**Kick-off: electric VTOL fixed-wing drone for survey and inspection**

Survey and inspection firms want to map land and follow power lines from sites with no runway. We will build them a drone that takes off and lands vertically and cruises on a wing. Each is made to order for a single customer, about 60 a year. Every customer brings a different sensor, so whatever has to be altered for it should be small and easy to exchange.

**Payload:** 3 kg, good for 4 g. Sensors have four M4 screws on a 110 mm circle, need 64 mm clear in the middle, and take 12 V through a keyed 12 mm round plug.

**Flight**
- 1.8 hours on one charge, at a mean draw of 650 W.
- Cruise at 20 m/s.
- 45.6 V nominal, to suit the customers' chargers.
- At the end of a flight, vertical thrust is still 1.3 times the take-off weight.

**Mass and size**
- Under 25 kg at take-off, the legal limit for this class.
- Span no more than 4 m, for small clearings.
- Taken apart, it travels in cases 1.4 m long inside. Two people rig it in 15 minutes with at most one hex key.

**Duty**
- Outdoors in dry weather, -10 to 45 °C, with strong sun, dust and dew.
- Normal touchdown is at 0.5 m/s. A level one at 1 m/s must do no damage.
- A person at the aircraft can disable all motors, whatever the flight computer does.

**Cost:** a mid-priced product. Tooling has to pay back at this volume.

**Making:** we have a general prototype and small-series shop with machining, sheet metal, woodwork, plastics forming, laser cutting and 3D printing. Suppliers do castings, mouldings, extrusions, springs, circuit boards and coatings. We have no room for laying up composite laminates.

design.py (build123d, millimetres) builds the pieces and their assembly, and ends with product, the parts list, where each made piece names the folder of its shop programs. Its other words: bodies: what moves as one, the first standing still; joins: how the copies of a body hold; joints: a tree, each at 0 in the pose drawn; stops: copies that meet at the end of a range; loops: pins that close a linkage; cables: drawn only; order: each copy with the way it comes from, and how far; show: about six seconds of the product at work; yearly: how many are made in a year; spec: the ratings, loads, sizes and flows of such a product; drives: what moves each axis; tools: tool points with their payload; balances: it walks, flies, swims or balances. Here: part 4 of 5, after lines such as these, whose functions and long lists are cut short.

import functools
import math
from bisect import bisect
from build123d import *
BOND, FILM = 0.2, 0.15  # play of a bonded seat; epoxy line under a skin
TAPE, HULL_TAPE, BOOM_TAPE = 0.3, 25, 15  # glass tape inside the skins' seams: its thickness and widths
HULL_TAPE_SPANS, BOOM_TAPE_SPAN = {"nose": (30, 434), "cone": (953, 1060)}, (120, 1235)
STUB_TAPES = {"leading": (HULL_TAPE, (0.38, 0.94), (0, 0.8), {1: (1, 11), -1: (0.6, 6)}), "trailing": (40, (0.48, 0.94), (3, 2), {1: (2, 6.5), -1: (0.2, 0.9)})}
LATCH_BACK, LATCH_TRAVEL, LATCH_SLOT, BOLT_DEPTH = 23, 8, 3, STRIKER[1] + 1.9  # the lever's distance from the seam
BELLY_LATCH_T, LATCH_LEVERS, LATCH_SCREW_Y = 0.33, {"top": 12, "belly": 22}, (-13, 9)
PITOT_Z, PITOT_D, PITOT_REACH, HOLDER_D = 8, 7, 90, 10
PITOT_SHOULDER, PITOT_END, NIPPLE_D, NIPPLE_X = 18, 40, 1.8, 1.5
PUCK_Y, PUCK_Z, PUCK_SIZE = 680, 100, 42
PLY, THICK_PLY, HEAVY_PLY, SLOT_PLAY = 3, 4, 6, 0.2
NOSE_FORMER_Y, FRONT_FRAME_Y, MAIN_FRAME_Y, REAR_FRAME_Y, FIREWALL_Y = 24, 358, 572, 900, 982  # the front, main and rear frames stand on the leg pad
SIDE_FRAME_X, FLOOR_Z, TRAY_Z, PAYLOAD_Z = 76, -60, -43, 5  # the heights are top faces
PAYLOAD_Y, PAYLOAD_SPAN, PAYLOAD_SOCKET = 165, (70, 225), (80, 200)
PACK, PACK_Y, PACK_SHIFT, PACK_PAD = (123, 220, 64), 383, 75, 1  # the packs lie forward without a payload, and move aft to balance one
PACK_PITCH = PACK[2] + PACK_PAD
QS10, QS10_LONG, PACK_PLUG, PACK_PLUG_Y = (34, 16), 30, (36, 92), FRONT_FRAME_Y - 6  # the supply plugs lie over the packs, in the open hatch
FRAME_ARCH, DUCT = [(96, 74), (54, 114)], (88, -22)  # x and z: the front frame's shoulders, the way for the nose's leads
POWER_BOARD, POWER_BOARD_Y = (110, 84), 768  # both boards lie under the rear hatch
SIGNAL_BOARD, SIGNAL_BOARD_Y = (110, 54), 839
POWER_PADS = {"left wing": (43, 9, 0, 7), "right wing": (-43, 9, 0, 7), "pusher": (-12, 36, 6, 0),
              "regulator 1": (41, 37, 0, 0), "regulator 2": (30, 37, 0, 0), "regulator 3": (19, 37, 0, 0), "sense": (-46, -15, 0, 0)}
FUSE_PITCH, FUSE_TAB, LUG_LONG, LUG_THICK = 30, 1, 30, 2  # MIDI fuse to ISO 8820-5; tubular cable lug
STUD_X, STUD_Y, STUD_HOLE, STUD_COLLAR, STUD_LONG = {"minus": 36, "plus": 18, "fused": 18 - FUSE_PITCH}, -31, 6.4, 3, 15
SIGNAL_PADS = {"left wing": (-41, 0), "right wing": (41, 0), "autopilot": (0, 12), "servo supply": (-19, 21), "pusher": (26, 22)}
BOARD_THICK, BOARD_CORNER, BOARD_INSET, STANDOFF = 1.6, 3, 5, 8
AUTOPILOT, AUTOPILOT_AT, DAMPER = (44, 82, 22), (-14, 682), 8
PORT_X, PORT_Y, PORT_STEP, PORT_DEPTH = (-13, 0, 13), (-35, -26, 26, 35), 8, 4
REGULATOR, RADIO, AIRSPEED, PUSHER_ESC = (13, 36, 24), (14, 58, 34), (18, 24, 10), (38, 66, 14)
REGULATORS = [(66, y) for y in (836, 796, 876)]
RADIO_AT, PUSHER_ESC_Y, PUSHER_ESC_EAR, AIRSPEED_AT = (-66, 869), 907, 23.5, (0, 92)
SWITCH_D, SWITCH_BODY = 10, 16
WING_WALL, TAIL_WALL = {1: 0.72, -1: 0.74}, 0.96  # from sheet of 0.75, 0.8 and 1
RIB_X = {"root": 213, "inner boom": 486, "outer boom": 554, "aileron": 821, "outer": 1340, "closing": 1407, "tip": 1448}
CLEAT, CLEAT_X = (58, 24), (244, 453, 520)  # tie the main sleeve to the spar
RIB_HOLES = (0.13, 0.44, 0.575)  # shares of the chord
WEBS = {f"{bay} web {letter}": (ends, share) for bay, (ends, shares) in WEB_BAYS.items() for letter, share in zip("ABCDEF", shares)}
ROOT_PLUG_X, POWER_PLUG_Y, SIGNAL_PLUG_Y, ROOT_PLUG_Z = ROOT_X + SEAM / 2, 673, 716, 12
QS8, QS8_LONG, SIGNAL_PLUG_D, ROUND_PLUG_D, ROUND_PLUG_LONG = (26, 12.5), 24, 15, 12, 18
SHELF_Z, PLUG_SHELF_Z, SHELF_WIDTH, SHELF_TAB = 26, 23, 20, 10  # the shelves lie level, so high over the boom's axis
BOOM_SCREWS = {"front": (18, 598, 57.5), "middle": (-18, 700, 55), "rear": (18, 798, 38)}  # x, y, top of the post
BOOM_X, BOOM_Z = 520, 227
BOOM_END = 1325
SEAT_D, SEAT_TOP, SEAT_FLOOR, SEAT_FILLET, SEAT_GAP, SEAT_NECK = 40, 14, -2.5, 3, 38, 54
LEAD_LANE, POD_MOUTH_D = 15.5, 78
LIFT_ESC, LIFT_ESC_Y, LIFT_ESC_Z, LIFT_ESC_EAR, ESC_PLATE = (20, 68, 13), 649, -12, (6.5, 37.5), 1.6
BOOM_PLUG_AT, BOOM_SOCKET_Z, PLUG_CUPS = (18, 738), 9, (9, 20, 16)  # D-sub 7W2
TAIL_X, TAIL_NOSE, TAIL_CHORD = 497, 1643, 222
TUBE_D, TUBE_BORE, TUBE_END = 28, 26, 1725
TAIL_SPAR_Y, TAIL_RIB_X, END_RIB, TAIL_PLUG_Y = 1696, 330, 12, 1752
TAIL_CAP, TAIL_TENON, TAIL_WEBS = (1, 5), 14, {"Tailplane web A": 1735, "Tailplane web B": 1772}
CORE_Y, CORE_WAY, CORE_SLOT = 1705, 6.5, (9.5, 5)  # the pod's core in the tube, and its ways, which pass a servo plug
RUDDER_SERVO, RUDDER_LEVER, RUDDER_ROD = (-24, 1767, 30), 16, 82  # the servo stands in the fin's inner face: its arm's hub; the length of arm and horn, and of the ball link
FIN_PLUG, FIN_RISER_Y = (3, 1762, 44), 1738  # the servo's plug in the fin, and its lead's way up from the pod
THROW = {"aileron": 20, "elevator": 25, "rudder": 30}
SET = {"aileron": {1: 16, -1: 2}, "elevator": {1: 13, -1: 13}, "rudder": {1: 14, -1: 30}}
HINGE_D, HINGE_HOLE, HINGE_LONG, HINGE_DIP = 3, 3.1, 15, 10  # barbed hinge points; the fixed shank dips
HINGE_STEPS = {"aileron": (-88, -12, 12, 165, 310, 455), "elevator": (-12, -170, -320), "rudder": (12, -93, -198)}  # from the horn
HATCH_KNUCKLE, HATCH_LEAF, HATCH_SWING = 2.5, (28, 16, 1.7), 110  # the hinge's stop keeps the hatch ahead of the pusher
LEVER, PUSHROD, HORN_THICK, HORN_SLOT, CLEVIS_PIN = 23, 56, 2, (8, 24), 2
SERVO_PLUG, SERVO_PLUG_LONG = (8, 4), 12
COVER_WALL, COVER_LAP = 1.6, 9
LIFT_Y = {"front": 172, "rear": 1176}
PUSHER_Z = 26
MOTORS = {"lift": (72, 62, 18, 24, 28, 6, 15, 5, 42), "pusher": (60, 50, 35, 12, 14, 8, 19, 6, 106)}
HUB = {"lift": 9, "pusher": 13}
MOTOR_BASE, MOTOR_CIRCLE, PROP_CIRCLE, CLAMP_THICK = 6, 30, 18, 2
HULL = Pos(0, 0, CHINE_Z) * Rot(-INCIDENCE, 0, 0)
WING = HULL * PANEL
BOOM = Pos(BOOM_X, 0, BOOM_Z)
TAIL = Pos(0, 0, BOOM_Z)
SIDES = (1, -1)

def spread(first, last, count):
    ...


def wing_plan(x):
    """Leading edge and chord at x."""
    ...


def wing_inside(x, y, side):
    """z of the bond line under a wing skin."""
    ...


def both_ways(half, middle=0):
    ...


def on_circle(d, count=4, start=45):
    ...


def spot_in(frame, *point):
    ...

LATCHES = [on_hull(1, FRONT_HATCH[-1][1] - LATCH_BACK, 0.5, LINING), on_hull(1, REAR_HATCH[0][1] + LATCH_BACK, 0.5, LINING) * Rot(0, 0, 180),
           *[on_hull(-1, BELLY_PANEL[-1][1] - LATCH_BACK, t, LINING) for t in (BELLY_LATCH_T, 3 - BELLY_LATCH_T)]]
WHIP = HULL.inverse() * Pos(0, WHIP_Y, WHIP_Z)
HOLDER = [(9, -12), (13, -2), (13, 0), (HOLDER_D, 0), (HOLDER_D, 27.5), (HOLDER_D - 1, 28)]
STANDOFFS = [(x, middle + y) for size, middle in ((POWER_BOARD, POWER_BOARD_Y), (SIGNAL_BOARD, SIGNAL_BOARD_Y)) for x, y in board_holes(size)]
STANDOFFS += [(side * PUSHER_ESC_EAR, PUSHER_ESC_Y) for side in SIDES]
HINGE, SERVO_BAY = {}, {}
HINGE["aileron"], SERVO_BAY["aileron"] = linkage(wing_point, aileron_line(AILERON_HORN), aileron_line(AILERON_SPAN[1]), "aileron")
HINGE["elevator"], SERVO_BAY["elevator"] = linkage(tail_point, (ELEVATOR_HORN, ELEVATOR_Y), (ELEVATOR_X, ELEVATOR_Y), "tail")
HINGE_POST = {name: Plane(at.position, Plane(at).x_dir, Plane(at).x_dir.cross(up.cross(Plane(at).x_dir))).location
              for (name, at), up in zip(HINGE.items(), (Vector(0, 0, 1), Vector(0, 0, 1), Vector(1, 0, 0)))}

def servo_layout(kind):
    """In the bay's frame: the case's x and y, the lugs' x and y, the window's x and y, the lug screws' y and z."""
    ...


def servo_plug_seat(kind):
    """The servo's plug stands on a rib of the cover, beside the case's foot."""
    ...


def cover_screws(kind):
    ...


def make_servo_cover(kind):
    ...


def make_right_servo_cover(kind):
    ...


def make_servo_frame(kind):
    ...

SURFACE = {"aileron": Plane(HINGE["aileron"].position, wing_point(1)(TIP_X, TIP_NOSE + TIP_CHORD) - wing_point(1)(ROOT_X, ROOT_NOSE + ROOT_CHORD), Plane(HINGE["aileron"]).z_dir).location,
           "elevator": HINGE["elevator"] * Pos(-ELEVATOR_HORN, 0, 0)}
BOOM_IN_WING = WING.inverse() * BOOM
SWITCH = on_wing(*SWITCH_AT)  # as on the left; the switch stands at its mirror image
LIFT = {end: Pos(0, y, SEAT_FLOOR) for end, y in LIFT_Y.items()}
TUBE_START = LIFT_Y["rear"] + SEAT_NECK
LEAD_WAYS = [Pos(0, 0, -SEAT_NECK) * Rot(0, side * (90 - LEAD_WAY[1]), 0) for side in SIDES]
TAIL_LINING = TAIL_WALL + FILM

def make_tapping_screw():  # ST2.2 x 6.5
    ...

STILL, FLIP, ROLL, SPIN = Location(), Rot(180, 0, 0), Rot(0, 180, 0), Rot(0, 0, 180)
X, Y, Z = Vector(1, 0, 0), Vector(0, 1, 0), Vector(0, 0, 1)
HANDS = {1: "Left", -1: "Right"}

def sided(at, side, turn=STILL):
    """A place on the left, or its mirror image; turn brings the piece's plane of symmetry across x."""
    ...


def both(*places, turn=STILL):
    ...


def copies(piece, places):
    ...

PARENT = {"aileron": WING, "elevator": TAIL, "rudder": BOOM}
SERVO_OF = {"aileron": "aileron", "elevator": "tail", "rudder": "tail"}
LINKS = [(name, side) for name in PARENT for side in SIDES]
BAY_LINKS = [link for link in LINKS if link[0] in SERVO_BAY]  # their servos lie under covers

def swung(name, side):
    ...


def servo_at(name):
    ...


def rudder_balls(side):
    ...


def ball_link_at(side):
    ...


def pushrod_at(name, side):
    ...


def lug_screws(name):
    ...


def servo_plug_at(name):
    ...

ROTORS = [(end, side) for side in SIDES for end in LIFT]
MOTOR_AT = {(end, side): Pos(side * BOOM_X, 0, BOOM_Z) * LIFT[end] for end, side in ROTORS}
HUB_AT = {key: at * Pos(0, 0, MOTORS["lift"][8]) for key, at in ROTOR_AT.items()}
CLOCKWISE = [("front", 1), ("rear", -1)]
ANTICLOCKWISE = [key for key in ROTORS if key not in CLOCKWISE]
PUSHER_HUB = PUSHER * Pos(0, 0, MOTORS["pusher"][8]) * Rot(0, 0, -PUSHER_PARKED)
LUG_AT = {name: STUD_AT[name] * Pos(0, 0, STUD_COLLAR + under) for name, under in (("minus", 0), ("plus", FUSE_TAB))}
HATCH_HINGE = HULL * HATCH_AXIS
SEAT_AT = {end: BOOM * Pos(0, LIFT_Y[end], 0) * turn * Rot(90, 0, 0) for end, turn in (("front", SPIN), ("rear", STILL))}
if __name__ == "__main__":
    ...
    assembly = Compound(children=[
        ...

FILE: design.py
        sided(WING * SERVO_BAY["aileron"], -1) * make_right_servo_cover("aileron"),  # Right aileron bay cover-1
        TAIL * SERVO_BAY["elevator"] * make_servo_cover("tail"),  # Left tail bay cover-1
        sided(TAIL * SERVO_BAY["elevator"], -1) * make_right_servo_cover("tail"),  # Right tail bay cover-1
        *copies(make_servo_frame("aileron"), both(WING * SERVO_BAY["aileron"] * Pos(0, 0, WING_WALL[-1] + FILM + THICK_PLY / 2), turn=ROLL)),  # Aileron bay frame
        *copies(make_servo_frame("tail"), both(TAIL * SERVO_BAY["elevator"] * Pos(0, 0, TAIL_LINING + THICK_PLY / 2), turn=ROLL)),  # Tail bay frame
        *copies(make_tapping_screw(), [sided(at, side) for name, side in LINKS for at in lug_screws(name)]),  # Lug screw
        *copies(make_tapping_screw(), [sided(PARENT[name] * SERVO_BAY[name] * Pos(*at, -COVER_WALL) * FLIP, side) for name, side in BAY_LINKS for at in cover_screws(SERVO_OF[name])]),  # Cover screw
    ])


# ---------------------------------------------------------------- pieces

def made(material, finish, *names):
    return {name: {"folder": name.lower().replace(" ", "_"), "material": material, "finish": finish} for name in names}


def unit(name, material, finish, grams, *threads):
    return {"bought": name, "material": material, "finish": finish, "grams": grams, **({"threads": list(threads)} if threads else {})}


def thread(male, d, z0, z1, at=(0, 0)):
    return {"male": male, "d": d, "pitch": {2: 0.4, 3: 0.5, 4: 0.7, 5: 0.8, 6: 1, 8: 1.25, 10: 0.75}[d], "from": [*at, z0], "to": [*at, z1]}


WHITE, BLACK, CARBON = "#d5dbe1 paint", "black plastic", "#2b2d31 plastic"
ALUMINIUM, HARD_ALUMINIUM = "aluminium 6061-T6", "aluminium 7075-T6"
LIFT_MOTOR = "brushless outrunner motor 6218, 260 rpm/V, sensorless, 45.6 V 2700 W"
PUSHER_MOTOR = "brushless outrunner motor 5035, 190 rpm/V, sensorless, 45.6 V 2500 W"
BIG_SERVO, SMALL_SERVO = "digital servo 40 x 20 with potentiometer, 7.4 V, 2.5 N m", "digital mini servo 23 x 12 with potentiometer, 7.4 V, 0.8 N m"
BALL_LINK = "pushrod M2 with two ball-joint rod ends"
LATCH_KINDS = {"Latch": "spring-loaded hatch latch", "Belly latch": "spring-loaded hatch latch with long lever"}
PIECES = {
    **made("ASA", WHITE, "Lower shell", "Upper shell", "Lower boom skin", "Upper tailplane skin", "Lower tailplane skin", "Front hatch", "Rear hatch", "Belly panel",
           *[f"{face} {name} skin" for face in ("Upper", "Lower") for name in SURFACE],
           *[f"{hand} {skin} skin" for hand in HANDS.values() for skin in ("upper wing", "lower wing", "upper boom")]),
    **made("PA12", WHITE, "Puck plinth", "Antenna seat", "Ventral fin", "Air scoop",
           *[f"{hand} {name}" for hand in HANDS.values() for name in ("wing tip", "fin", "rudder", "aileron bay cover", "tail bay cover")]),
    **made("PA12", "grey plastic", "Nose former", "Front hatch rim", "Rear hatch rim", "Belly rim", "Hatch tongue", "Belly tongue", "Root block", "Tip block", "Socket bracket", "Tailplane end rib",
           "Plug shelf", "Controller hanger", "Socket bush", "Hinge block"),
    **made("plywood", "plywood", "Front frame", "Main frame", "Rear frame", "Firewall", "Side frame", "Avionics tray", "Battery floor", "Payload plate", "Stub rib", "Leg pad",
           *[f"{name.capitalize()} rib" for name in RIB_X], "Main spar", "Rear spar", "Main sleeve cap", "Rear sleeve cap", "Sleeve cleat", "Boom former",
           "Tailplane spar", "Elevator spar", "Tailplane rib", "Elevator bay rib", "Aileron bay frame", "Tail bay frame", "Switch plate"),
    **made("foam", "#d9d2b0 plastic", *WEBS, *TAIL_WEBS, "Left aileron core", "Right aileron core", "Elevator core"),
    **made("spruce", WHITE, "Left aileron", "Right aileron", "Elevator"),
    **made("phenolic laminate", "#7a5230 plastic", "Main centre sleeve", "Rear centre sleeve", "Main sleeve", "Rear sleeve"),
    **made(ALUMINIUM, "aluminium", "Pitot holder", "Root bush", "Root tongue", "Front post", "Middle post", "Rear post", "Post foot", "Post shelf", "Boom hardpoint", "Pusher mount", "Control horn", "Rudder horn"),
    **made(HARD_ALUMINIUM, "aluminium", "Front motor seat", "Rear motor seat", "Tip pin"),
    **made(HARD_ALUMINIUM, "black paint", "Landing leg"),
    **made("aluminium 5052-H32", "black paint", "Hub plate"),
    **made("FR4", "green plastic", "Power board", "Signal board"),
    "Main joiner": unit("carbon tube 30 x 26", "carbon fibre", CARBON, 300),
    "Rear joiner": unit("carbon tube 16 x 14", "carbon fibre", CARBON, 71),
    "Tail tube": unit("carbon tube 28 x 26, cut and drilled", "carbon fibre", CARBON, 66),
    "Boom spar": unit("roll-wrapped square carbon tube 20 x 20 x 1.5", "carbon fibre", CARBON, 150),
    "Spar cap": unit("pultruded carbon strip 8 x 3", "carbon fibre", CARBON, 46),
    "Tailplane cap": unit("pultruded carbon strip 5 x 1", "carbon fibre", CARBON, 7.5),
    **{name: {**unit(f"glass-cloth tape {width} mm, cut for the {name[:-5].lower()} seam", "glass fibre", "#dfe3d2 plastic", grams), "flexible": True} for name, width, grams in [
        *[(f"{hand} {seam} tape", width, grams) for hand in HANDS.values() for seam, width, grams in (("nose", HULL_TAPE, 5.4), ("cone", HULL_TAPE, 1.8), ("boom", BOOM_TAPE, 8), ("wing", BOOM_TAPE, 9))],
        *[(f"{hand} {seam} tape", width, width / 15) for hand in HANDS.values() for seam, (width, *_) in STUB_TAPES.items()],
        ("Tailplane tape", BOOM_TAPE, 8)]},
    "Lift motor base": unit(LIFT_MOTOR, ALUMINIUM, "aluminium", 48, *[thread(False, 4, 0, MOTOR_BASE, at) for at in on_circle(MOTOR_CIRCLE)]),
    "Lift motor stator": unit(LIFT_MOTOR, "copper", "copper", 242),
    "Lift magnet ring": unit(LIFT_MOTOR, "steel", "black paint", 118),
    "Lift motor rotor": unit(LIFT_MOTOR, ALUMINIUM, "aluminium", 62, *[thread(False, 3, MOTORS["lift"][8], MOTORS["lift"][8] - 8, at) for at in on_circle(PROP_CIRCLE, 2, 0)]),
    "Lift motor bearing": unit(LIFT_MOTOR, "steel", "steel", 4),
    "Pusher motor base": unit(PUSHER_MOTOR, ALUMINIUM, "aluminium", 55, *[thread(False, 4, 0, MOTOR_BASE, at) for at in on_circle(MOTOR_CIRCLE)]),
    "Pusher motor stator": unit(PUSHER_MOTOR, "copper", "copper", 300),
    "Pusher magnet ring": unit(PUSHER_MOTOR, "steel", "black paint", 175),
    "Pusher motor rotor": unit(PUSHER_MOTOR, ALUMINIUM, "aluminium", 105, thread(True, 8, MOTORS["pusher"][8] + HUB["pusher"], MOTORS["pusher"][8] + HUB["pusher"] + 14)),
    "Pusher motor bearing": unit(PUSHER_MOTOR, "steel", "steel", 7),
    "Lift propeller CW": unit("carbon propeller 18 x 6.1 inch CW", "carbon fibre", "#3d4047 plastic", 52),
    "Lift propeller CCW": unit("carbon propeller 18 x 6.1 inch CCW", "carbon fibre", "#3d4047 plastic", 52),
    "Pusher propeller": unit("carbon pusher propeller 18 x 10 inch", "carbon fibre", CARBON, 62),
    "Lift controller": unit("brushless speed controller ESC 12S 80 A, opto-coupled, with current limit, finned heat sink and mounting ears", ALUMINIUM, "black paint", 72),
    "Pusher controller": unit("brushless speed controller ESC 12S 80 A, opto-coupled, with heat sink and mounting ears", ALUMINIUM, "black paint", 106),
    "Aileron servo": unit(BIG_SERVO, ALUMINIUM, BLACK, 62),
    "Aileron servo output": unit(BIG_SERVO, ALUMINIUM, "aluminium", 4),
    "Tail servo": unit(SMALL_SERVO, ALUMINIUM, "aluminium", 19),
    "Tail servo output": unit(SMALL_SERVO, ALUMINIUM, "aluminium", 2),
    "Rudder servo output": unit(SMALL_SERVO, ALUMINIUM, "aluminium", 2),
    "Pushrod": unit("pushrod M2.5 with two clevises", "stainless steel 304", "steel", 4),
    "Ball link": unit(BALL_LINK, "stainless steel 304", "steel", 3),
    "Link ball": unit(BALL_LINK, "brass", "steel", 0.4),
    "Hinge base": unit("barbed nylon hinge point 3 x 30 with steel pin", "PA6", "white plastic", 0.2),
    "Hinge leaf": unit("barbed nylon hinge point 3 x 30 with steel pin", "PA6", "white plastic", 0.1),
    "Hatch hinge base": unit("nylon stop hinge 28 x 32, 110 degrees", "PA6-GF30", "white plastic", 3),
    "Hatch hinge leaf": unit("nylon stop hinge 28 x 32, 110 degrees", "PA6-GF30", "white plastic", 1),
    **{f"{latch} case": unit(name, "PA6", "white plastic", 2, *[thread(False, 2, 0, -4.3, (0, y)) for y in LATCH_SCREW_Y]) for latch, name in LATCH_KINDS.items()},
    **{f"{latch} bolt": unit(name, "stainless steel 304", "steel", 1.6) for latch, name in LATCH_KINDS.items()},
    "Battery": unit("lithium polymer battery 6S 22.8 V 32 Ah with balance lead, protection and thermistor", "lithium polymer", "#30343c plastic", 3500),
    "Battery pad": unit("self-adhesive non-slip pad 90 x 180 x 1", "silicone", "black rubber", 18),
    "Battery strap": unit("hook-and-loop strap 25 mm", "fabric", "black fabric", 14),
    "Autopilot": unit("autopilot with inertial sensors and barometer, 5 V 3 W", "ABS", "#e07820 plastic", 75),
    "Damper": unit("self-adhesive gel damper 9 x 8", "silicone", "#3a78c8 rubber", 0.6),
    "Regulator": unit("step-down regulator BEC, 60 V in, 5 to 12 V 10 A out, 20 A peak", ALUMINIUM, "#28508c paint", 28),
    "Radio": unit("telemetry and control radio 900 MHz, 5 V 5 W", ALUMINIUM, "aluminium", 45),
    "Arming switch": unit("latching arming push switch, one contact, 24 V 1 A", "ABS", "red plastic", 6, thread(True, SWITCH_D, 0, 10)),
    "Airspeed sensor": unit("differential pressure sensor, 5 V", "ABS", BLACK, 6),
    "GNSS antenna": unit("GNSS receiver with antenna and compass, self-adhesive, 5 V", "ASA", BLACK, 36),
    "Whip antenna": unit("whip antenna 900 MHz", "TPU", BLACK, 26, thread(False, 10, 10, 19)),
    "Antenna socket": unit("bulkhead antenna socket", "brass", "steel", 22, thread(True, 10, 0, -18), thread(True, 10, 10, 18)),
    "Pitot tube": unit("pitot-static tube 7 mm", ALUMINIUM, "aluminium", 10, thread(True, 6, PITOT_SHOULDER, HOLDER[-1][1])),
    "Supply socket": unit("QS10 socket, 10 mm contacts, 180 A, 300 A peak", "PA6", BLACK, 30),
    "Supply plug": unit("QS10-S anti-spark plug, 10 mm contacts, 180 A, 300 A peak", "PA6", BLACK, 30),
    "Main fuse": unit("bolt-down MIDI fuse 175 A 58 V, M6", "copper", "#8a5a3c plastic", 5),
    "Terminal stud": unit("solder-in terminal stud M6, tinned, 250 A", "brass", "steel", 6, thread(True, 6, STUD_COLLAR, STUD_LONG)),
    "Cable lug": unit("tubular cable lug 16 mm2, M6, tinned", "copper", "steel", 8),
    "Root power socket": unit("QS8 socket, 8 mm contacts, 110 A", "PA6", BLACK, 16),
    "Root power plug": unit("QS8 plug, 8 mm contacts, 110 A", "PA6", BLACK, 16),
    "Root signal socket": unit("keyed round socket 15 mm, 12 pins, 7 A", "brass", "chrome", 12),
    "Root signal plug": unit("keyed round plug 15 mm, 12 pins, 7 A", "brass", "chrome", 13),
    "Payload socket": unit("keyed round socket 12 mm, 4 pins", "brass", "chrome", 8),
    "Lead grommet": unit("silicone sleeve grommet 5 x 18", "silicone", "black rubber", 0.2),
    "Tail socket": unit("push-pull socket 12 mm, 4 pins, 7 A", "PA6", BLACK, 4),
    "Tail plug": unit("push-pull plug 12 mm, 4 pins, 7 A", "PA6", BLACK, 4),
    "Boom socket": unit("D-sub 7W2 socket, 40 A, 60 A peak, solder cups", "PBT-GF30", BLACK, 12),
    "Boom plug": unit("D-sub 7W2 plug, 40 A, 60 A peak, solder cups", "PBT-GF30", BLACK, 13),
    "Elevator socket": unit("keyed servo lead socket, 3 pins", "PA6", BLACK, 0.5),
    "Elevator plug": unit("keyed servo lead plug, 3 pins", "PA6", BLACK, 0.5),
    "Bay socket": unit("keyed servo extension socket, 3 pins", "PA6", BLACK, 0.5),
    "Bay plug": unit("keyed servo extension plug, 3 pins", "PA6", BLACK, 0.5),
    "Root thumb screw": unit("thumb screw M5 x 30, knob 20", "stainless steel 304", BLACK, 9, thread(True, 5, -15, -30)),
    "Long thumb screw": unit("thumb screw M5 x 60, knob 15", "stainless steel 304", BLACK, 11, thread(True, 5, -40, -60)),
    "Short thumb screw": unit("thumb screw M5 x 40, knob 15", "stainless steel 304", BLACK, 8, thread(True, 5, -20, -40)),
    "Tip screw": unit("knurled thumb screw M4 x 20", "stainless steel 304", "steel", 5, thread(True, 4, 0, -20)),
    "Boom washer": unit("anodised washer M5 x 14", ALUMINIUM, "#1f8fbf paint", 0.7),
    "Standoff": unit("hexagon spacer M3 x 8, tapped through", ALUMINIUM, "aluminium", 0.4, thread(False, 3, 0, STANDOFF)),
    "Leg nut": unit("tee nut M5", "stainless steel 304", "steel", 2, thread(False, 5, -5.5, 1.2)),
    # Hub, seat, mount and link screws are set with medium thread lock; the other machine screws and the thumb screws have a nylon patch, and the tube screws are renewed as it wears
    **{name: {"bought": size} for name, size in {
        "Leg bolt": "ISO7380 M5x20", "Standoff screw": "ISO7380 M3x6", "Mount screw": "ISO7380 M4x8", "Front seat screw": "ISO7380 M4x10", "Rear seat screw": "ISO7380 M4x16", "Tube screw": "ISO7380 M4x8",
        "Firewall screw": "ISO7380 M4x16", "Firewall washer": "ISO7089 M4", "Firewall nut": "CLINCH M4", "Terminal nut": "ISO7040 M6",
        "Latch screw": "ISO7045 M2x5", "Hatch hinge screw": "ISO7045 M2x6", "Hatch hinge nut": "ISO4032 M2", "Flange screw": "TAPPING 2.2x6.5", "Hanger screw": "TAPPING 2.2x6.5",
        "Lug screw": "TAPPING 2.2x6.5", "Cover screw": "TAPPING 2.2x6.5", "Antenna nut": "ISO4035 M10x0.75", "Switch nut": "ISO4035 M10x0.75", "Pusher nut": "ISO7040 M8", "Pusher washer": "ISO7089 M8",
        "Link screw": "ISO7045 M2x10", "Link nut": "ISO4032 M2", "Tip dowel": "ISO2338 4x30", "Clevis pin": "ISO2338 2x5", "Tailplane insert": "INSERT M4x8"}.items()},
    "Hub screw": {"bought": "ISO7380 M3x16", "finish": "blackened steel"},
    "Tailplane screw": {"bought": "ISO7380 M4x45", "finish": WHITE},
}


# ---------------------------------------------------------------- joins and order of assembly

# Sleeves, tongues, posts and plugs are bonded with the aircraft rigged, and latches with their hatches shut: the epoxy takes up the pieces' scatter.
# Frames are bedded in filled epoxy, which bridges 1 mm where a formed wall has thinned. The seam tapes are laid wet and follow the skins as they are.
JOINS = []


def some(name, count, batch=0):
    """The names of one batch of a piece's copies."""
    return [f"{name}-{batch * count + k + 1}" for k in range(count)]


def listed(names):
    return [names] if isinstance(names, str) else list(names)


def world(frame, point, side=1):
    p = spot_in(frame, *point)
    return [round(side * p.X, 4), round(p.Y, 4), round(p.Z, 4)]


def way_of(frame, way, side=1):
    v = spot_in(frame, *way) - frame.position
    return [round(side * v.X, 6), round(v.Y, 6), round(v.Z, 6)]


def put(names, way=None, travel=60, on=(), how="glue", **more):
    """One step of the order; on: the copies that these are joined to."""
    join(names, on, how)
    return {"put": listed(names), **({"from": way, "travel": travel} if way else {}), **more}


def join(names, others, how="glue"):
    JOINS.extend([a, b, how] for a in listed(names) for b in listed(others))


def each(names, others, way, travel=60, how="glue"):
    """A step in which each copy is joined to its own partner."""
    JOINS.extend([a, b, how] for a, b in zip(names, others))
    return put(names, way, travel)


def group(name, steps, way=None, travel=60, **more):
    return [{"group": name, "steps": steps}, put("@" + name, way, travel, **more)]


def link_copies(name, side):
    """The copies of one control linkage."""
    k, kind, n = LINKS.index((name, side)), SERVO_OF[name], SIDES.index(side)
    number, surface = k + 1 if kind == "aileron" else k - 1, "Elevator" if name == "elevator" else f"{HANDS[side]} {name}"

    def run(piece, count):
        return [f"{piece}-{sum(count(other) for other, _ in LINKS[:k]) + i + 1}" for i in range(count(name))]
    link = {"surface": f"{surface}-1", "case": f"{kind.capitalize()} servo-{number}", "socket": f"Bay socket-{k + 1}", "plug": f"Bay plug-{k + 1}",
            "lug screws": run("Lug screw", lambda n: len(servo_layout(SERVO_OF[n])[6])),
            **{key: run(f"Hinge {piece}", lambda n: len(HINGE_STEPS[n])) for key, piece in (("blocks", "block"), ("bases", "base"), ("leaves", "leaf"))}}
    if name == "rudder":
        return {**link, "horn": f"Rudder horn-{n + 1}", "rod": f"Ball link-{n + 1}", "output": f"Rudder servo output-{n + 1}", "covering": [],
                **{f"{piece}s": some(f"Link {piece}", 2, n) for piece in ("ball", "screw", "nut")}}
    return {**link, "horn": f"Control horn-{k + 1}", "rod": f"Pushrod-{k + 1}", "pins": some("Clevis pin", 2, k), "output": f"{kind.capitalize()} servo output-{number}",
            "cover": f"{HANDS[side]} {kind} bay cover-1", "cover screws": some("Cover screw", 4, k),
            "covering": [f"{surface} core-1", *[f"{face} {name} skin-{n + 1 if name == 'aileron' else 1}" for face in ("Upper", "Lower")]]}


def surface_steps(name, sides, fin=None):
    links, at, side = [link_copies(name, side) for side in sides], swung(name, sides[0]), sides[0]
    blocks, bases, leaves = ([copy for link in links for copy in link[key]] for key in ("blocks", "bases", "leaves"))
    surface, way_in = links[0]["surface"], [way_of(at, Y * (HINGE_LONG + 1), side), way_of(PARENT[name], Y * 80)]
    for base, seat in zip(bases, blocks):
        join(base, fin or seat)
    join(surface, leaves)
    if fin:
        hung = [put(surface, path=way_in)]
    else:
        core, upper, lower = links[0]["covering"]
        hung = group(surface[:-2].lower(), [put(surface), put(core, way_of(at, Y, side), on=surface), put(upper, way_of(at, Z, side), on=[surface, core]),
                                            put(lower, way_of(at, -Z, side), on=[surface, core])], path=way_in)
    return [put(bases + leaves, way_of(PARENT[name] * HINGE_POST[name] * Rot(HINGE_DIP, 0, 0), Y, side), 80), *hung,
            put([link["horn"] for link in links], way_of(at, Y * 0.02 - Z, side), 30, surface)]


def rudder_servo_steps(side, fin):
    """Socket, plug and servo go in through the window in the fin's inner face."""
    link, (front, rear) = link_copies("rudder", side), rudder_balls(side)
    inboard, to_window = way_of(BOOM, -X, side), [way_of(BOOM, move, side) for move in (Z * (RUDDER_SERVO[2] - FIN_PLUG[2]), X * -50)]
    return [put(link["socket"], on=fin, path=[[0, 2, 0], *to_window]), put(link["plug"], path=[[0, 8, 0], to_window[0], [0, -11, 0], to_window[1]]),
            put([link["case"], link["output"]], inboard), put(link["lug screws"], inboard, 25),
            put([link["rod"], *link["balls"]], path=[way_of(BOOM, move, side) for move in ((0.5, 12, -1), (-30, 0, 0))]),
            put(link["screws"][0], way_of(front, Z, side), 20), put(link["nuts"][0], path=[way_of(front, Z * -2.5, side), [0, 0, 20], way_of(BOOM, X * -30, side)]),
            put(link["screws"][1], way_of(rear, Z, side), 20), put(link["nuts"][1], way_of(rear, -Z, side), 10)]


def servo_steps(name, side):
    link, at = link_copies(name, side), servo_at(name)
    inward, outward, along = (way_of(at, way, side) for way in (Z, -Z, X))
    fitted = [put(link["cover"]), put([link["case"], link["output"]], inward), put(link["lug screws"], along, 25),
              put(link["socket"], inward, on=link["cover"]), put(link["plug"], way_of(servo_plug_at(name), Z, side))]
    return [*group(f"{HANDS[side].lower()} {name} servo", fitted, outward),
            put(link["cover screws"], outward, 20), put(link["rod"], way_of(pushrod_at(name, side), -Z, side), 30), put(link["pins"], way_of(at, -X, side), 10, link["rod"], "press")]


# Each hatch: its tongue or hinge leaf, and the numbers of its latches
HATCHES = {"Front hatch-1": ("Hatch tongue-1", [1]), "Rear hatch-1": ("Hatch hinge leaf-1", [2]), "Belly panel-1": ("Belly tongue-1", [3, 4])}


def latch(n):
    return [f"Latch {half}-{n}" if n < 3 else f"Belly latch {half}-{n - 2}" for half in ("case", "bolt")]


def hatch_steps(lid, out):
    """A hatch is laid into its open shell; its tongue is bonded from inside, and its latches and hinge are bedded and screwed."""
    tongue, latches = HATCHES[lid]
    steps = [put(lid, way_of(HULL, out))]
    if "hinge" in tongue:
        steps += [put(["Hatch hinge base-1", tongue], way_of(HULL, out)), put(some("Hatch hinge screw", 4), way_of(HATCH_HINGE, Z)), put(some("Hatch hinge nut", 4), way_of(HATCH_HINGE, -Z), 120)]
    else:
        steps.append(put(tongue, way_of(HULL, -out), 120, lid))
    for n in latches:
        at = HULL * LATCHES[n - 1]
        join(latch(n)[0], lid)
        steps += [put(latch(n), path=[way_of(at, Z * -30), way_of(HULL, out * -150)]), put(some("Latch screw", 2, n - 1), way_of(at, Z))]
    return steps


def opened(lid):
    """A hatch taken off while something goes in through its opening."""
    tongue, latches = HATCHES[lid]
    fixings = [*some("Hatch hinge screw", 2, 1), *some("Hatch hinge nut", 2, 1)] if "hinge" in tongue else []
    return {copy: [0, -60, 400] for copy in [lid, tongue, *fixings, *[copy for n in latches for copy in latch(n) + some("Latch screw", 2, n - 1)]]}


def fuselage_steps():
    up, down, aft, fore, left, right = (way_of(HULL, way) for way in (Z, -Z, Y, -Y, X, -X))
    plumb, under = [0, 0, 1], [0, 0, -1]
    sides, sleeves, stub_ribs = some("Side frame", 2), ["Main centre sleeve-1", "Rear centre sleeve-1"], some("Stub rib", 2)
    frames = ["Front frame-1", "Main frame-1", "Rear frame-1", *stub_ribs]
    count, tapes = len(STANDOFFS), [f"{hand} {seam} tape-1" for seam in (*HULL_TAPE_SPANS, *STUB_TAPES) for hand in HANDS.values()]
    skeleton = [put("Avionics tray-1"), put(some("Standoff", count), up), put(some("Standoff screw", count), down),
                put([*some("Damper", 4), *some("Regulator", 3), "Radio-1"], up, on="Avionics tray-1"), put("Autopilot-1", up, on=some("Damper", 4)),
                put(sides[0], left, on="Avionics tray-1"), put(sides[1], right, on="Avionics tray-1"), put("Main frame-1", fore, on=sides), put("Rear frame-1", aft, on=sides),
                put("Battery floor-1", fore, on="Main frame-1"), put("Front frame-1", fore, on="Battery floor-1"), put(sleeves, left, 450, sides),
                put(some("Supply socket", 2), fore, on="Front frame-1")]
    for k, out in enumerate((left, right)):
        skeleton += [put(stub_ribs[k], out, on=sleeves), put(some("Root block", 2, k), up, on=stub_ribs[k]), put([f"Root power socket-{k + 1}", f"Root signal socket-{k + 1}"], out, on=stub_ribs[k])]
    top = [put("Upper shell-1"), put(["Front hatch rim-1", "Rear hatch rim-1"], down, 160, "Upper shell-1"), put("Antenna seat-1", under, 140, "Upper shell-1"),
           put("Antenna socket-1", plumb), put("Antenna nut-1", under, 140), put("Puck plinth-1", up, on="Upper shell-1"), put("GNSS antenna-1", up, on="Puck plinth-1"),
           *hatch_steps("Front hatch-1", Z), *hatch_steps("Rear hatch-1", Z)]
    payload = [put("Payload plate-1"), put(["Airspeed sensor-1", "Payload socket-1"], up, on="Payload plate-1")]
    pusher = [put("Pusher mount-1"), put(some("Firewall nut", 4), fore, 12, "Pusher mount-1", "press"),
              put(["Pusher motor base-1", "Pusher motor stator-1", "Pusher magnet ring-1", "Pusher motor rotor-1", *some("Pusher motor bearing", 2)], aft), put(some("Mount screw", 4), fore)]
    join(frames, "Lower shell-1")
    join(frames[:3], "Leg pad-1")
    join("Hatch hinge base-1", "Upper shell-1")
    join("Hatch hinge leaf-1", "Rear hatch-1")
    join([*frames, *tapes, "Firewall-1", "Nose former-1", "Lower shell-1"], "Upper shell-1")
    join("Payload plate-1", tapes[:2])

    def by_rear_hatch(names, *moves):
        return put(names, path=[way_of(HULL, move) for move in (*moves, Z * 160)], aside=opened("Rear hatch-1"))
    return [put("Lower shell-1"), put(["Belly rim-1", "Leg pad-1"], up, 120, "Lower shell-1"), put("Air scoop-1", down, on="Lower shell-1"), *hatch_steps("Belly panel-1", -Z),
            put(some("Leg nut", 4), plumb, 120, "Leg pad-1", "press"),
            put(some("Landing leg", 2), under), put(some("Leg bolt", 4), under, 30),
            put(tapes, up, on="Lower shell-1"), *group("payload bay", payload, path=[way_of(HULL, Y * 40), way_of(HULL, Z * 80)]),
            *group("fuselage frames", skeleton, up, 150), put(["Firewall-1", "Nose former-1"], up, 120, "Lower shell-1"),
            *group("upper shell", top, up, 200), put("Pitot holder-1", fore, on="Nose former-1"), each(some("Root bush", 4), some("Root block", 4), up),
            {"group": "pusher", "steps": pusher}, by_rear_hatch("@pusher", Y * -195), put(some("Firewall washer", 4), aft, 100), put(some("Firewall screw", 4), aft, 120),
            {"group": "power board", "steps": [put("Power board-1"), put(some("Terminal stud", 3), up, 30, "Power board-1", "solder")]}, by_rear_hatch("@power board", Z * 3, Y * 46),
            by_rear_hatch("Signal board-1"), by_rear_hatch("Pusher controller-1", Z * 30, Y * -50), by_rear_hatch(some("Standoff screw", count, 1)),
            by_rear_hatch("Main fuse-1"), by_rear_hatch(some("Cable lug", 2), Z * 70, Y * 40), by_rear_hatch(some("Terminal nut", 3))]

def wing_steps(k, side):
    hand, n = HANDS[side], k + 1
    up, down, out, inward = (way_of(WING, way, side) for way in (Z, -Z, X, -X))
    level, rootward, plumb = way_of(HULL, X, side), way_of(HULL, -X, side), [0, 0, 1]
    rib = {name: f"{name.capitalize()} rib-{n}" for name in RIB_X}
    shelves, spar, rear_spar, caps = some("Post shelf", 3, k), f"Main spar-{n}", f"Rear spar-{n}", some("Spar cap", 2, k)
    bay = [put(rib["inner boom"]), put([*shelves, f"Plug shelf-{n}"], out, on=rib["inner boom"]), put(rib["outer boom"], out, on=[*shelves, f"Plug shelf-{n}"])]
    cleats = some("Sleeve cleat", len(CLEAT_X), k)
    frame = [put(spar), put(cleats, way_of(WING, -Y, side), on=spar), *group(f"{hand.lower()} boom bay", bay, up), put([copy for name, copy in rib.items() if "boom" not in name], up),
             put(caps[0], up, on=spar), put(caps[1], down, on=spar), put(rear_spar, up), put(link_copies("aileron", side)["blocks"], up, on=rear_spar),
             put(f"Main sleeve-{n}", rootward, 380, [rib["root"], rib["inner boom"], rib["outer boom"], *cleats]), put(f"Rear sleeve-{n}", rootward, 320, [rib["root"], rib["inner boom"]]),
             each([f"Main sleeve cap-{n}", f"Rear sleeve cap-{n}"], [f"Main sleeve-{n}", f"Rear sleeve-{n}"], rootward, 380),
             put(some("Root tongue", 2, k), level, on=rib["root"]), put([f"Root power plug-{n}", f"Root signal plug-{n}"], rootward, on=rib["root"]),
             each([f"{name.capitalize()} post-{n}" for name in BOOM_SCREWS], shelves, plumb), each(some("Post foot", 3, k), shelves, [0, 0, -1]),
             put(f"Tip block-{n}", up, on=[rib["closing"], rib["tip"]])]
    skins = [f"{hand} lower wing skin-1", f"{hand} upper wing skin-1"]
    join(rib.values(), spar)
    loose = [*[f"{name}-{n}" for name in WEBS], f"{hand} wing tape-1"]
    join([*rib.values(), spar, rear_spar, *loose], skins)
    join(skins[0], skins[1])
    upper = [put(skins[1], plumb)]
    if side < 0:  # this skin brings the arming switch
        above, under = (way_of(WING * SWITCH, way, side) for way in (Z, -Z))
        upper = group("right upper skin", [put(skins[1]), put("Switch plate-1", under, on=skins[1]), put("Arming switch-1", above), put("Switch nut-1", under)], plumb)
    panel_steps = [put(skins[0]), put(f"Aileron bay frame-{n}", up, on=skins[0]), *group(f"{hand.lower()} wing frame", frame, plumb), put(loose, up), *upper,
                   put(some("Boom plug", 2, k), [0, 0, -1]), put(some("Flange screw", 4, 2 * k + 1), [0, 0, -1]),
                   *surface_steps("aileron", [side]), *servo_steps("aileron", side)]
    tip = [put(f"{hand} wing tip-1"), put([f"Tip pin-{n}", f"Tip dowel-{n}"], inward, 90, f"{hand} wing tip-1")]
    return [*group(f"{hand.lower()} wing", panel_steps, level, 400), put(some("Root thumb screw", 2, k), way_of(HULL, Z)),
            *group(f"{hand.lower()} tip", tip, out, 140), put(f"Tip screw-{n}", up)]


def lift_motor(number):
    return [f"Lift motor base-{number}", f"Lift motor stator-{number}", f"Lift magnet ring-{number}", f"Lift motor rotor-{number}", *some("Lift motor bearing", 2, number - 1)]


def boom_steps(k, side):
    hand, n = HANDS[side], k + 1
    up, down, aft, fore = [0, 0, 1], [0, 0, -1], [0, 1, 0], [0, -1, 0]
    spar, formers = f"Boom spar-{n}", some("Boom former", 4, k)
    hardpoints, tapes, skins = some("Boom hardpoint", 3, k), [f"{edge} boom tape-{n}" for edge in HANDS.values()], [f"Lower boom skin-{n}", f"{hand} upper boom skin-1"]
    steps = [put(spar), put([f"Socket bracket-{n}", hardpoints[2], *formers[2:]], aft, 430, spar), put([*hardpoints[:2], *some("Controller hanger", 2, k), *formers[:2]], fore, 500, spar),
             put(f"Front motor seat-{n}", fore, 80, spar), put(f"Rear motor seat-{n}", aft, 100, spar),
             put(f"Lead grommet-{n}", way_of(SEAT_AT["rear"] * LEAD_WAYS[1], Z, side), 30, f"Rear motor seat-{n}", "press"),
             put(f"Socket bush-{n}", aft, on=f"Rear motor seat-{n}"), put(f"Tail socket-{n}", aft, on=f"Socket bush-{n}"),
             put(some("Boom socket", 2, k), up), put(some("Flange screw", 4, 2 * k), up),
             *group(f"{hand.lower()} boom trough", [put(skins[0]), put(tapes, up)], down), put(skins[1], up, on=skins[0]),
             put(some("Lift controller", 2, k), down), put(some("Hanger screw", 4, k), down, 30)]
    join([*formers, *tapes], skins)
    for i, (end, at) in enumerate(LIFT.items()):
        steps += [put(lift_motor(2 * k + i + 1), way_of(at, Z)), put(some(f"{end.capitalize()} seat screw", 4, k), way_of(at, -Z), 30)]
    return [*group(f"{hand.lower()} boom", steps, down, 80), put(some("Boom washer", 3, k), up), put([*some("Long thumb screw", 2, k), f"Short thumb screw-{n}"], up, 80)]


def tail_steps():
    up, down, aft, fore = [0, 0, 1], [0, 0, -1], [0, 1, 0], [0, -1, 0]
    spars, tail_ribs, ends = ["Tailplane spar-1", "Elevator spar-1"], some("Tailplane rib", 2), some("Tailplane end rib", 2)
    loose = [*some("Elevator bay rib", 2), *[f"{name}-1" for name in TAIL_WEBS], "Tailplane tape-1"]
    inside = [*spars, *tail_ribs, *ends, *loose]
    frame = [put(spars[0]), put(some("Tailplane cap", 2), fore, on=spars[0]), put(tail_ribs, aft, on=spars), put(spars[1], aft),
             put([copy for side in SIDES for copy in link_copies("elevator", side)["blocks"]], up, on=spars[1]), *[put(end, [side, 0, 0], on=spars) for end, side in zip(ends, SIDES)]]
    steps = [put("Lower tailplane skin-1"), *group("tailplane frame", frame, up), put(loose, up), put(some("Tail bay frame", 2), up, on="Lower tailplane skin-1"),
             put("Upper tailplane skin-1", up, on=[*inside, "Lower tailplane skin-1"]), *surface_steps("elevator", SIDES)]
    join(inside, "Lower tailplane skin-1")
    for k, side in enumerate(SIDES):
        fin, out = f"{HANDS[side]} fin-1", [side, 0, 0]
        fin_steps = [put(fin), put(f"Tail tube-{k + 1}", fore, 130, fin), put(f"Ventral fin-{k + 1}", down, on=fin), put(f"Elevator plug-{k + 1}", [-side, 0, 0], on=fin),
                     *surface_steps("rudder", [side], fin), *rudder_servo_steps(side, fin)]
        steps += [put(some("Tailplane insert", 2, k), out, 20, ends[k], "press"), put(f"Elevator socket-{k + 1}", out, 20, ends[k]), *servo_steps("elevator", side),
                  *group(f"{HANDS[side].lower()} fin", fin_steps, out), put(some("Tailplane screw", 2, k), out)]
    # The tail's plugs are drawn out of the tubes on their coiled leads and mated before the tail is slid home
    return [put(some("Tail plug", 2), aft), *group("tail", steps, aft, 130), put(some("Tube screw", 4), down, 30)]


def propeller_of(key):
    return f"Lift propeller CW-{CLOCKWISE.index(key) + 1}" if key in CLOCKWISE else f"Lift propeller CCW-{ANTICLOCKWISE.index(key) + 1}"


def rigging_steps():
    aft, fore, steps = way_of(HULL, Y), way_of(HULL, -Y), []

    def by_front_hatch(copy, *moves):
        return put(copy, path=[way_of(HULL, move) for move in (*moves, Z * 160)], aside=opened("Front hatch-1"))
    for k, key in enumerate(ROTORS):
        along = way_of(MOTOR_AT[key], Z)
        steps += [put(propeller_of(key), along), put(f"Hub plate-{k + 1}", along), put(some("Hub screw", 2, k), along)]
    packs = []
    for n in (1, 2):
        packs += [{"group": f"pack {n}", "steps": [put(f"Battery-{n}"), put(f"Battery pad-{n}", way_of(HULL, -Z), on=f"Battery-{n}")]}, by_front_hatch(f"@pack {n}", Z * (4 + (2 - n) * PACK_PITCH), Y * (FRONT_FRAME_Y - 8 - PACK[1] / 2 - PACK_Y))]
    return [*steps, put("Pusher propeller-1", aft), put("Pusher washer-1", aft), put("Pusher nut-1", aft), put("Pitot tube-1", fore),
            *packs,
            put(some("Battery strap", 2), on=some("Battery", 2), how="tie", in_place="threaded"),
            *[by_front_hatch(plug, Y * -20) for plug in some("Supply plug", 2)], put("Whip antenna-1", [0, 0, 1])]


ORDER = [*fuselage_steps(), put(["Main joiner-1", "Rear joiner-1"], [1, 0, 0], 800),
         *[step for k, side in enumerate(SIDES) for step in wing_steps(k, side) + boom_steps(k, side)], *tail_steps(), *rigging_steps()]


# ---------------------------------------------------------------- axes and drives

BODIES, JOINTS, LOOPS, DRIVES = {"airframe": ["Lower shell-1"]}, [], [], []


def hinge(name, pieces, on, frame, axis, side=1, **more):
    """A body on its hinge. An axis is mirrored as a sense of turning, so that both sides count alike."""
    BODIES[name] = pieces
    JOINTS.append({"name": name, "type": "hinge", "on": on, "moves": name, "at": world(frame, (0, 0, 0), side), "axis": way_of(frame, axis * side, side), **more})


def add_rotors():
    for k, (end, side) in enumerate(ROTORS):
        name, motor = f"{HANDS[side].lower()} {end} rotor", lift_motor(k + 1)
        hinge(name, [*motor[2:4], propeller_of((end, side)), f"Hub plate-{k + 1}", *some("Hub screw", 2, k)], "airframe", HUB_AT[end, side], -Z if (end, side) in CLOCKWISE else Z)
        DRIVES.append({"joint": name, "by": motor[1:3], "rated": 1.75, "peak": 2.2, "speed": 9950 * 6})  # 48 A and 60 A at 0.0367 N m/A: 76 N and 95 N of thrust
    hinge("pusher", ["Pusher motor rotor-1", "Pusher magnet ring-1", "Pusher propeller-1", "Pusher washer-1", "Pusher nut-1"], "airframe", PUSHER_HUB, -Z)
    DRIVES.append({"joint": "pusher", "by": ["Pusher motor stator-1", "Pusher magnet ring-1"], "rated": 1.8, "peak": 2.7, "speed": 7500 * 6})


def add_controls():
    for name, side in LINKS:
        link, label = link_copies(name, side), f"{HANDS[side].lower()} {name}"
        surface = name if name == "elevator" else label
        if surface not in BODIES:
            hinge(surface, [link["surface"], *link["covering"]], "airframe", swung(name, side), X, side, range=[way * THROW[name] - SET[name][side] for way in (-1, 1)])
            rated, peak = (1.5, 2.5) if name == "aileron" else (0.6, 0.8)
            DRIVES.append({"joint": surface, "by": [link["case"], link["output"]], "rated": rated, "peak": peak, "speed": 400})
        BODIES[surface] += [link["horn"], *link["leaves"]]
        hinge(f"{label} servo", [link["output"]], "airframe", servo_at(name), X, side)
        if name == "rudder":
            at = ball_link_at(side)
            for body, *fixings in zip((f"{label} servo", surface), link["balls"], link["screws"], link["nuts"]):
                BODIES[body] += fixings
            hinge(f"{label} pushrod", [link["rod"]], f"{label} servo", at, X, side, type="ball", range={"tilt": [-10, 10], "lean": [-10, 10], "turn": [-70, 70]})
            LOOPS.append({"between": [f"{label} pushrod", surface], "type": "ball", "at": world(at, (0, RUDDER_ROD, 0), side), "axis": way_of(at, Z, side)})
        else:
            hinge(f"{label} pushrod", [link["rod"], *link["pins"]], f"{label} servo", pushrod_at(name, side), X, side)
            LOOPS.append({"between": [f"{label} pushrod", surface], "at": world(pushrod_at(name, side), (0, PUSHROD, 0), side), "axis": way_of(servo_at(name), X, side)})


def add_hatches():
    names = ["front latch", "rear latch", "left belly latch", "right belly latch"]
    hinge("rear hatch", [copy for copy in opened("Rear hatch-1") if "bolt" not in copy], "airframe", HATCH_HINGE, -X, range=[0, HATCH_SWING], after={"rear latch": LATCH_TRAVEL}, holds_by="hand")
    for n, (name, at) in enumerate(zip(names, LATCHES), 1):
        BODIES[name] = latch(n)[1:]
        JOINTS.append({"name": name, "type": "slide", "on": "rear hatch" if name == "rear latch" else "airframe", "moves": name, "at": world(HULL * at, (0, 0, -BOLT_DEPTH)),
                       "axis": way_of(HULL * at, -Y), "range": [0, LATCH_TRAVEL], "holds_by": latch(n)})


add_rotors()
add_controls()
add_hatches()


def stick(roll, pitch, yaw):
    """Joint values for shares of full throw."""
    shares = {"aileron": roll, "rudder": yaw}
    return {"elevator": pitch * THROW["elevator"] - SET["elevator"][1],
            **{f"{HANDS[side].lower()} {name}": side * shares[name] * THROW[name] - SET[name][side] for name, side in LINKS if name in shares}}


def lifting(turns):
    return {f"{HANDS[side].lower()} {end} rotor": 360 * turns for end, side in ROTORS}


# ---------------------------------------------------------------- cables

RED, DARK, GREY, HOSE = "red rubber", "black rubber", "grey rubber", "white rubber"
BEND_RADIUS = 3.2  # diameters
POLE, SUPPLY_POLE = 6.5, 8.5  # half the pitch of a QS8 and of a QS10
MAIN_LEAD, WING_LEAD, MOTOR_LEAD = 8.5, 6.5, 4  # silicone wire of 16, 8.4 and 3.3 mm2
BOARD_TOP = TRAY_Z + STANDOFF + BOARD_THICK
LOW_RUN, HIGH_RUN = -8, -1  # the two levels at which leads cross the tray
MAIN_RUN, TWIST_PLAY = -25, 0.8  # the main pair's level ahead of its lugs; the gap in a twisted pair


def cable(d, finish, *path, frame=HULL, side=1):
    """A cable along a path whose corners are rounded."""
    points = [Vector(p) for p in path]
    ways = [(b - a).normalized() for a, b in zip(points, points[1:])]
    marks = [(points[0], ways[0])]
    for corner, before, after in zip(points[1:], ways, ways[1:]):
        reach = max(BEND_RADIUS * d * math.tan(math.radians(before.get_angle(after)) / 2), 4)
        marks += [(corner - before * reach, before), (corner + after * reach, after)]
    marks.append((points[-1], ways[-1]))
    return {"d": d, "finish": finish, "through": [["airframe", world(frame, p, side), way_of(frame, way, side)] for p, way in marks]}


def servo_lead(*path, frame, side):
    return [cable(1.3, core, *[Vector(p) + Vector(step, step, step) for p in path], frame=frame, side=side) for core, step in ((DARK, -0.9), (RED, 0), (GREY, 0.9))]


def half_twist(first, last, across, hand=1):
    """A lead's half turn round its partner on a straight run; across reaches from the pair's middle to where it starts."""
    run = Vector(last) - Vector(first)
    return [Vector(first) + run * share + across.rotate(Axis((0, 0, 0), run), hand * 180 * share) for share in spread(0, 1, 5)]


def rising(x, y, foot, level):
    return [(x, y, foot), (x, y, level)]


def power_pad(name, level, pole=0):
    x, y, step_x, step_y = POWER_PADS[name]
    return rising(x + pole * step_x, POWER_BOARD_Y + y + pole * step_y, BOARD_TOP, level)


def signal_pad(name, level):
    x, y = SIGNAL_PADS[name]
    return rising(-x, SIGNAL_BOARD_Y - y, BOARD_TOP, level)


def port(column, row):
    return rising(AUTOPILOT_AT[0] + PORT_X[column], AUTOPILOT_AT[1] + PORT_Y[row], TRAY_Z + DAMPER + AUTOPILOT[2] - PORT_STEP - PORT_DEPTH, HIGH_RUN)[::-1]


def regulator(k, output):
    x, y = REGULATORS[k]
    return rising(x, y + (10 if k == 0 else -10), TRAY_Z + REGULATOR[2], HIGH_RUN) if output else rising(x, y + (-10 if k == 0 else 10), TRAY_Z + REGULATOR[2], LOW_RUN)[::-1]


def supply_cables():
    """The packs' leads, their series link, and the pair that runs to the power board, twisted under the compass so that its field cancels."""
    x, z = PACK_PLUG
    pack_front, (plug_front, socket_back), drop_y = PACK_Y - PACK[1] / 2, both_ways(QS10_LONG, PACK_PLUG_Y), MAIN_FRAME_Y + 26
    (inner, outer), lane, high = both_ways(SUPPLY_POLE, x), (STUD_X["minus"] + STUD_X["plus"]) / 2, 79
    leads = [cable(MAIN_LEAD, RED, (inner, socket_back, z), (inner, socket_back + 29, z), (-inner, socket_back + 29, z), (-inner, socket_back, z))]
    for side, pole, colours in ((1, "minus", (RED, DARK)), (-1, "plus", (DARK, RED))):
        pack_z, lug = FLOOR_Z + PACK_PITCH - side * 30, spot_in(HULL.inverse() * LUG_AT[pole], 0, -LUG_LONG, 4.7)
        leads += [cable(MAIN_LEAD, colour, *[(side * u, *at) for at in ((pack_front, pack_z), (pack_front - 6, pack_z + 10), (pack_front - 6, z), (plug_front, z))])
                  for u, colour in zip((inner, outer), colours)]
        across, top, foot = X * (side * (MAIN_LEAD + TWIST_PLAY) / 2), Vector(lane, drop_y, high), Vector(lane, drop_y, MAIN_RUN)
        leads.append(cable(MAIN_LEAD, colours[1], (side * outer, socket_back, z), (side * outer, socket_back + 32, z), across + (lane, 480, high), top + across,
                           *half_twist(top - Z * 32, foot + Z * 32, across, -1), foot - across, *half_twist(foot + Y * 32, foot + Y * 78, -across), lug - Y * 8, lug))
    return leads


def wing_feed(wing, side, core, pole):
    """One lead of the twisted pair from the power board to a root plug."""
    start, bend, plug = Vector(power_pad(wing, -11)[1]), Vector(side * 104, POWER_PLUG_Y, ROOT_PLUG_Z - 8), Vector(side * (ROOT_PLUG_X - QS8_LONG), POWER_PLUG_Y, ROOT_PLUG_Z)
    way, to_pole = (bend - start).normalized(), Y * (pole * POLE)
    across = Z.cross(way).normalized() * (side * pole * (WING_LEAD + TWIST_PLAY) / 2)
    return cable(WING_LEAD, core, *power_pad(wing, -11, pole), *half_twist(start + way * 32, start + way * 72, across, side), bend - to_pole,
                 *half_twist(bend + X * (side * 22), plug - X * (side * 8), -to_pole, side), plug + to_pole)


def fuselage_cables():
    (duct_x, duct_z), (esc_front, esc_back), esc_z = DUCT, both_ways(PUSHER_ESC[1] / 2, PUSHER_ESC_Y), TRAY_Z + STANDOFF + 8
    leads = supply_cables()
    for side, colour in zip(SIDES, (RED, DARK)):
        wing, lane = f"{HANDS[side].lower()} wing", power_pad("pusher", 0, side)[0][0]
        leads.append(cable(4.5, colour, *power_pad("pusher", -12, side), (lane, esc_front - 30, -12), (lane, esc_front - 8, esc_z), (lane, esc_front, esc_z)))
        leads += [wing_feed(wing, side, core, pole) for core, pole in ((RED, 1), (DARK, -1))]
        leads.append(cable(6, GREY, *signal_pad(wing, -10), (side * 98, 826, -10), (side * 98, SIGNAL_PLUG_Y, 2), (side * (ROOT_PLUG_X - ROUND_PLUG_LONG), SIGNAL_PLUG_Y, ROOT_PLUG_Z)))
    leads += [cable(MOTOR_LEAD, DARK, (3 * u, esc_back, esc_z), (3 * u, esc_back + 10, esc_z), (u, esc_back + 26, PUSHER_Z - 24 + v), (u, FIREWALL_Y - HEAVY_PLY / 2, PUSHER_Z - 24 + v)) for u, v in on_circle(5.5, 3, 90)]
    leads += [cable(3, RED, *power_pad(f"regulator {k + 1}", LOW_RUN), *regulator(k, False)) for k in range(len(REGULATORS))]
    sensor_front, sensor_back, sensor_z = *both_ways(AIRSPEED[1] / 2, AIRSPEED_AT[1]), PAYLOAD_Z + AIRSPEED[2] / 2
    (radio_x, radio_y), radio_top, whip_foot = RADIO_AT, TRAY_Z + RADIO[2], spot_in(WHIP, 0, 0, -18)
    return leads + [
        cable(5, RED, *regulator(0, True), *signal_pad("servo supply", HIGH_RUN)[::-1]),
        cable(3, RED, *regulator(1, True), *port(2, 3)),
        cable(4, RED, *regulator(2, True), (duct_x, 842, HIGH_RUN), (duct_x, 810, HIGH_RUN), (duct_x, 760, duct_z), (duct_x, 335, duct_z), (106, 280, -8), (104, 240, 35), *rising(*PAYLOAD_SOCKET, PAYLOAD_Z + 10, 35)[::-1]),
        cable(4, GREY, *signal_pad("autopilot", HIGH_RUN), *port(1, 3)),
        cable(3, GREY, *power_pad("sense", HIGH_RUN), *port(0, 2)),
        cable(2.5, GREY, *signal_pad("pusher", -20), (-12, esc_front - 22, esc_z), (-12, esc_front, esc_z)),
        cable(4, DARK, *rising(0, PUCK_Y, PUCK_Z, 60), *port(2, 2)),
        cable(3, GREY, *rising(radio_x, radio_y - 22, radio_top, 4), (-30, 800, HIGH_RUN), *port(0, 3)),
        cable(3, DARK, *rising(radio_x, radio_y + 16, radio_top, 50), (radio_x, 700, 50), (0, 620, 76), (0, whip_foot.Y, 76), whip_foot),
        cable(3, GREY, (0, sensor_back, sensor_z), (0, 116, sensor_z), (-62, 114, sensor_z), (-duct_x, 232, sensor_z), (-duct_x, 275, duct_z), (-duct_x, 668, duct_z), (-58, 668, duct_z + 6), *port(0, 1)),
        *[cable(3, HOSE, (side * NIPPLE_X, PITOT_END, PITOT_Z), (side * NIPPLE_X, 50, PITOT_Z), (side * 4, 68, sensor_z), (side * 4, sensor_front, sensor_z)) for side in SIDES]]


def bay_cables(name, side, *path):
    """A servo's extension comes along path, and has a loop by which its socket is drawn out of the bay; then the servo's own lead."""
    kind, bay, z = SERVO_OF[name], SERVO_BAY[name], 7.8
    (x, y, _), case_end = servo_plug_seat(kind), servo_layout(kind)[1][1]
    front, back = both_ways(SERVO_PLUG_LONG, y)
    loop = [(-42, 10), (-36, 44), (-22, 44), (-16, -14), (0, -14)] if kind == "aileron" else [(-22, -30), (-22, -16), (0, -16)]
    extension = [spot_in(bay, x + u, front + v, z) for u, v in [*loop, (0, 0)]]
    own = [spot_in(bay, *at, z) for at in ((x, back), (x, case_end + 6), (x + 10, case_end + 6), (x + 10, case_end))]
    return servo_lead(*path, *extension, frame=PARENT[name], side=side) + servo_lead(*own, frame=PARENT[name], side=side)


def fin_cables(side, *path):
    """The same for a rudder's servo, whose extension rises from the pod and has its loop in the fin, leaning aft behind the swept web."""
    (x, y, z), (_, hub_y, hub_z) = FIN_PLUG, RUDDER_SERVO
    (front, back), case_end = both_ways(SERVO_PLUG_LONG, y), hub_y + servo_layout("tail")[1][1]
    extension = [(0, FIN_RISER_Y, CORE_WAY), (0, FIN_RISER_Y + 7, z + 22), (x, FIN_RISER_Y - 4, z + 22), (x + 1, FIN_RISER_Y - 11, z), (x, front, z)]
    own = [(x, back, z), (x, back + 9, z), (x, back + 9, hub_z), (x, case_end, hub_z)]
    return servo_lead(*path, *extension, frame=BOOM, side=side) + servo_lead(*own, frame=BOOM, side=side)


def wing_cables(side):
    def lead(d, finish, *path):
        return cable(d, finish, *path, frame=WING, side=side)

    def hole(rib, k, dy=0, dz=0, before=0):
        x = RIB_X[rib]
        y = wing_plan(x)[0] + RIB_HOLES[k] * wing_plan(x)[1]
        return Vector(x - before, y + dy, sum(wing_inside(x, y, skin) for skin in SIDES) / 2 + dz)

    def bay(x, y, z=0):
        """From the middle between the boom plugs' solder cups."""
        return spot_in(BOOM_IN_WING, x, BOOM_PLUG_AT[1] + y, SHELF_Z + 5 + z)
    power_x, signal_x, (cups_near, _), cups_front = ROOT_PLUG_X + QS8_LONG, ROOT_PLUG_X + ROUND_PLUG_LONG, both_ways(PLUG_CUPS[0] / 2, BOOM_PLUG_AT[0]), -PLUG_CUPS[1] / 2
    leads = []
    for core, way in ((RED, 1), (DARK, -1)):
        y, step = POWER_PLUG_Y + way * POLE, way * 2.2
        for dz, x, end in ((2.2, BOOM_PLUG_AT[0] - step, [bay(BOOM_PLUG_AT[0] - step, cups_front)]), (-2.2, 2.5 - step, [bay(2.5 - step, -7 * way), bay(-cups_near, -7 * way)])):
            leads.append(lead(MOTOR_LEAD, core, (power_x, y, ROOT_PLUG_Z + dz), hole("inner boom", 1, step, dz, 30), hole("inner boom", 1, step, dz, RIB_X["inner boom"] - BOOM_X - x), *end))
    if side < 0:  # the arming switch's pair, which passes ahead of the aileron servo
        leads += servo_lead((signal_x, SIGNAL_PLUG_Y - 1, 17), hole("inner boom", 2, -2, 7), hole("outer boom", 2, -2, 7), hole("aileron", 2, -4, 5, -6), (855, 676, 12), hole("outer", 2, -3), hole("closing", 2, -1, -2, -18),
                            *[spot_in(SWITCH, 0, 0, -SWITCH_BODY - more) for more in (6, 0)], frame=WING, side=side)[:2]
    return leads + [
        lead(3.5, GREY, (signal_x, SIGNAL_PLUG_Y + 3, 10), hole("inner boom", 2, 2, -3, -4), bay(-BOOM_PLUG_AT[0], cups_front)),
        lead(2.5, GREY, (signal_x, SIGNAL_PLUG_Y, 14), hole("inner boom", 2, 0, 2), bay(4, -20, 6), bay(cups_near, -4, 1)),
        *bay_cables("aileron", side, (signal_x, SIGNAL_PLUG_Y - 3, 11), hole("inner boom", 2, -4, 3, 20), hole("outer boom", 2, -3, 3, -20), hole("aileron", 2, before=20))]


def boom_cables(side):
    def lead(d, finish, *path):
        return cable(d, finish, *path, frame=BOOM, side=side)

    def to_motor(end, way, k):
        """One of three phases, from its lane beside the spar round the seat's neck."""
        y, x = LIFT_Y[end], SEAT_D / 2 + 2.6 + k * pitch
        rim = math.sqrt((MOTORS["lift"][0] / 2 - 1) ** 2 - x ** 2)
        return [(way * LEAD_LANE, y - way * run, (k - 1) * pitch) for run in (262, 86)] + [(way * x, y - way * run, SEAT_FLOOR + 3) for run in (41, rim)]

    def coil(start):
        """Four turns, which let the plug out of the tail tube by 200."""
        return [(x, behind + 16 + 2 * k, z) for k, (x, z) in enumerate(on_circle(21, 6, start) * 4)]
    (esc_front, esc_back), (socket_front, socket_back) = both_ways(LIFT_ESC[1] / 2, LIFT_ESC_Y), both_ways(PLUG_CUPS[1] / 2, BOOM_PLUG_AT[1])
    pitch, high, low, rear, (before, behind), plug_x = MOTOR_LEAD + 0.2, -5.5, -9.8, LIFT_Y["rear"], both_ways(ROUND_PLUG_LONG, BOOM_END), TAIL_X - BOOM_X
    row = [19 + k * pitch for k in range(3)]
    return [*[lead(MOTOR_LEAD, core, (way * (x - 3), socket_front, high), (way * (x - 3), socket_front - 10, high), (way * x, esc_back + 10, high), (way * x, esc_back, high)) for way in SIDES for core, x in zip((RED, DARK), row)],
            lead(2.5, GREY, (22.5, BOOM_PLUG_AT[1], high), (row[2], socket_front, high), (row[2], esc_back, high)),
            lead(2.5, GREY, (18, socket_back, -3), (13.6, socket_back + 14, -8), (13.6, socket_back + 30, -12.6), (-row[2], socket_back + 30, -11), (-row[2], socket_front, high), (-row[2], esc_back, high)),
            *[lead(MOTOR_LEAD, DARK, (-x, esc_front, high), (-x, esc_front - 12, high), *to_motor("front", -1, k)) for k, x in enumerate(row)],
            *[lead(MOTOR_LEAD, DARK, (x, esc_back, low), (x, 820, low), *to_motor("rear", 1, k)) for k, x in enumerate(row)],
            lead(3.5, GREY, (-LEAD_LANE, socket_back, -3), (-LEAD_LANE, 900, 0), (-LEAD_LANE, 1085, 0), (-44, rear - 18, 0), (-42, rear + 16, 0), spot_in(BOOM.inverse() * SEAT_AT["rear"] * LEAD_WAYS[1], 0, 0, 34), (0, TUBE_START, 0), (0, before, 0)),
            *fin_cables(side, (0, behind, 2), *coil(90), (0, behind + 90, CORE_WAY)),
            *servo_lead((0, behind, -2), *coil(270), (0, behind + 90, -CORE_WAY), (0, TUBE_END + 4, -CORE_WAY), (0, TAIL_PLUG_Y, 0), (plug_x + SERVO_PLUG_LONG, TAIL_PLUG_Y, 0), frame=BOOM, side=side),
            *bay_cables("elevator", side, (TAIL_X - SERVO_PLUG_LONG, TAIL_PLUG_Y, 0), (460, TAIL_PLUG_Y, 0), (420, 1711, 0))]


CABLES = fuselage_cables() + [lead for side in SIDES for lead in wing_cables(side) + boom_cables(side)]

product = {
    "name": "VTOL fixed-wing drone",
    "yearly": 60,
    "pieces": PIECES,
    "bodies": BODIES,
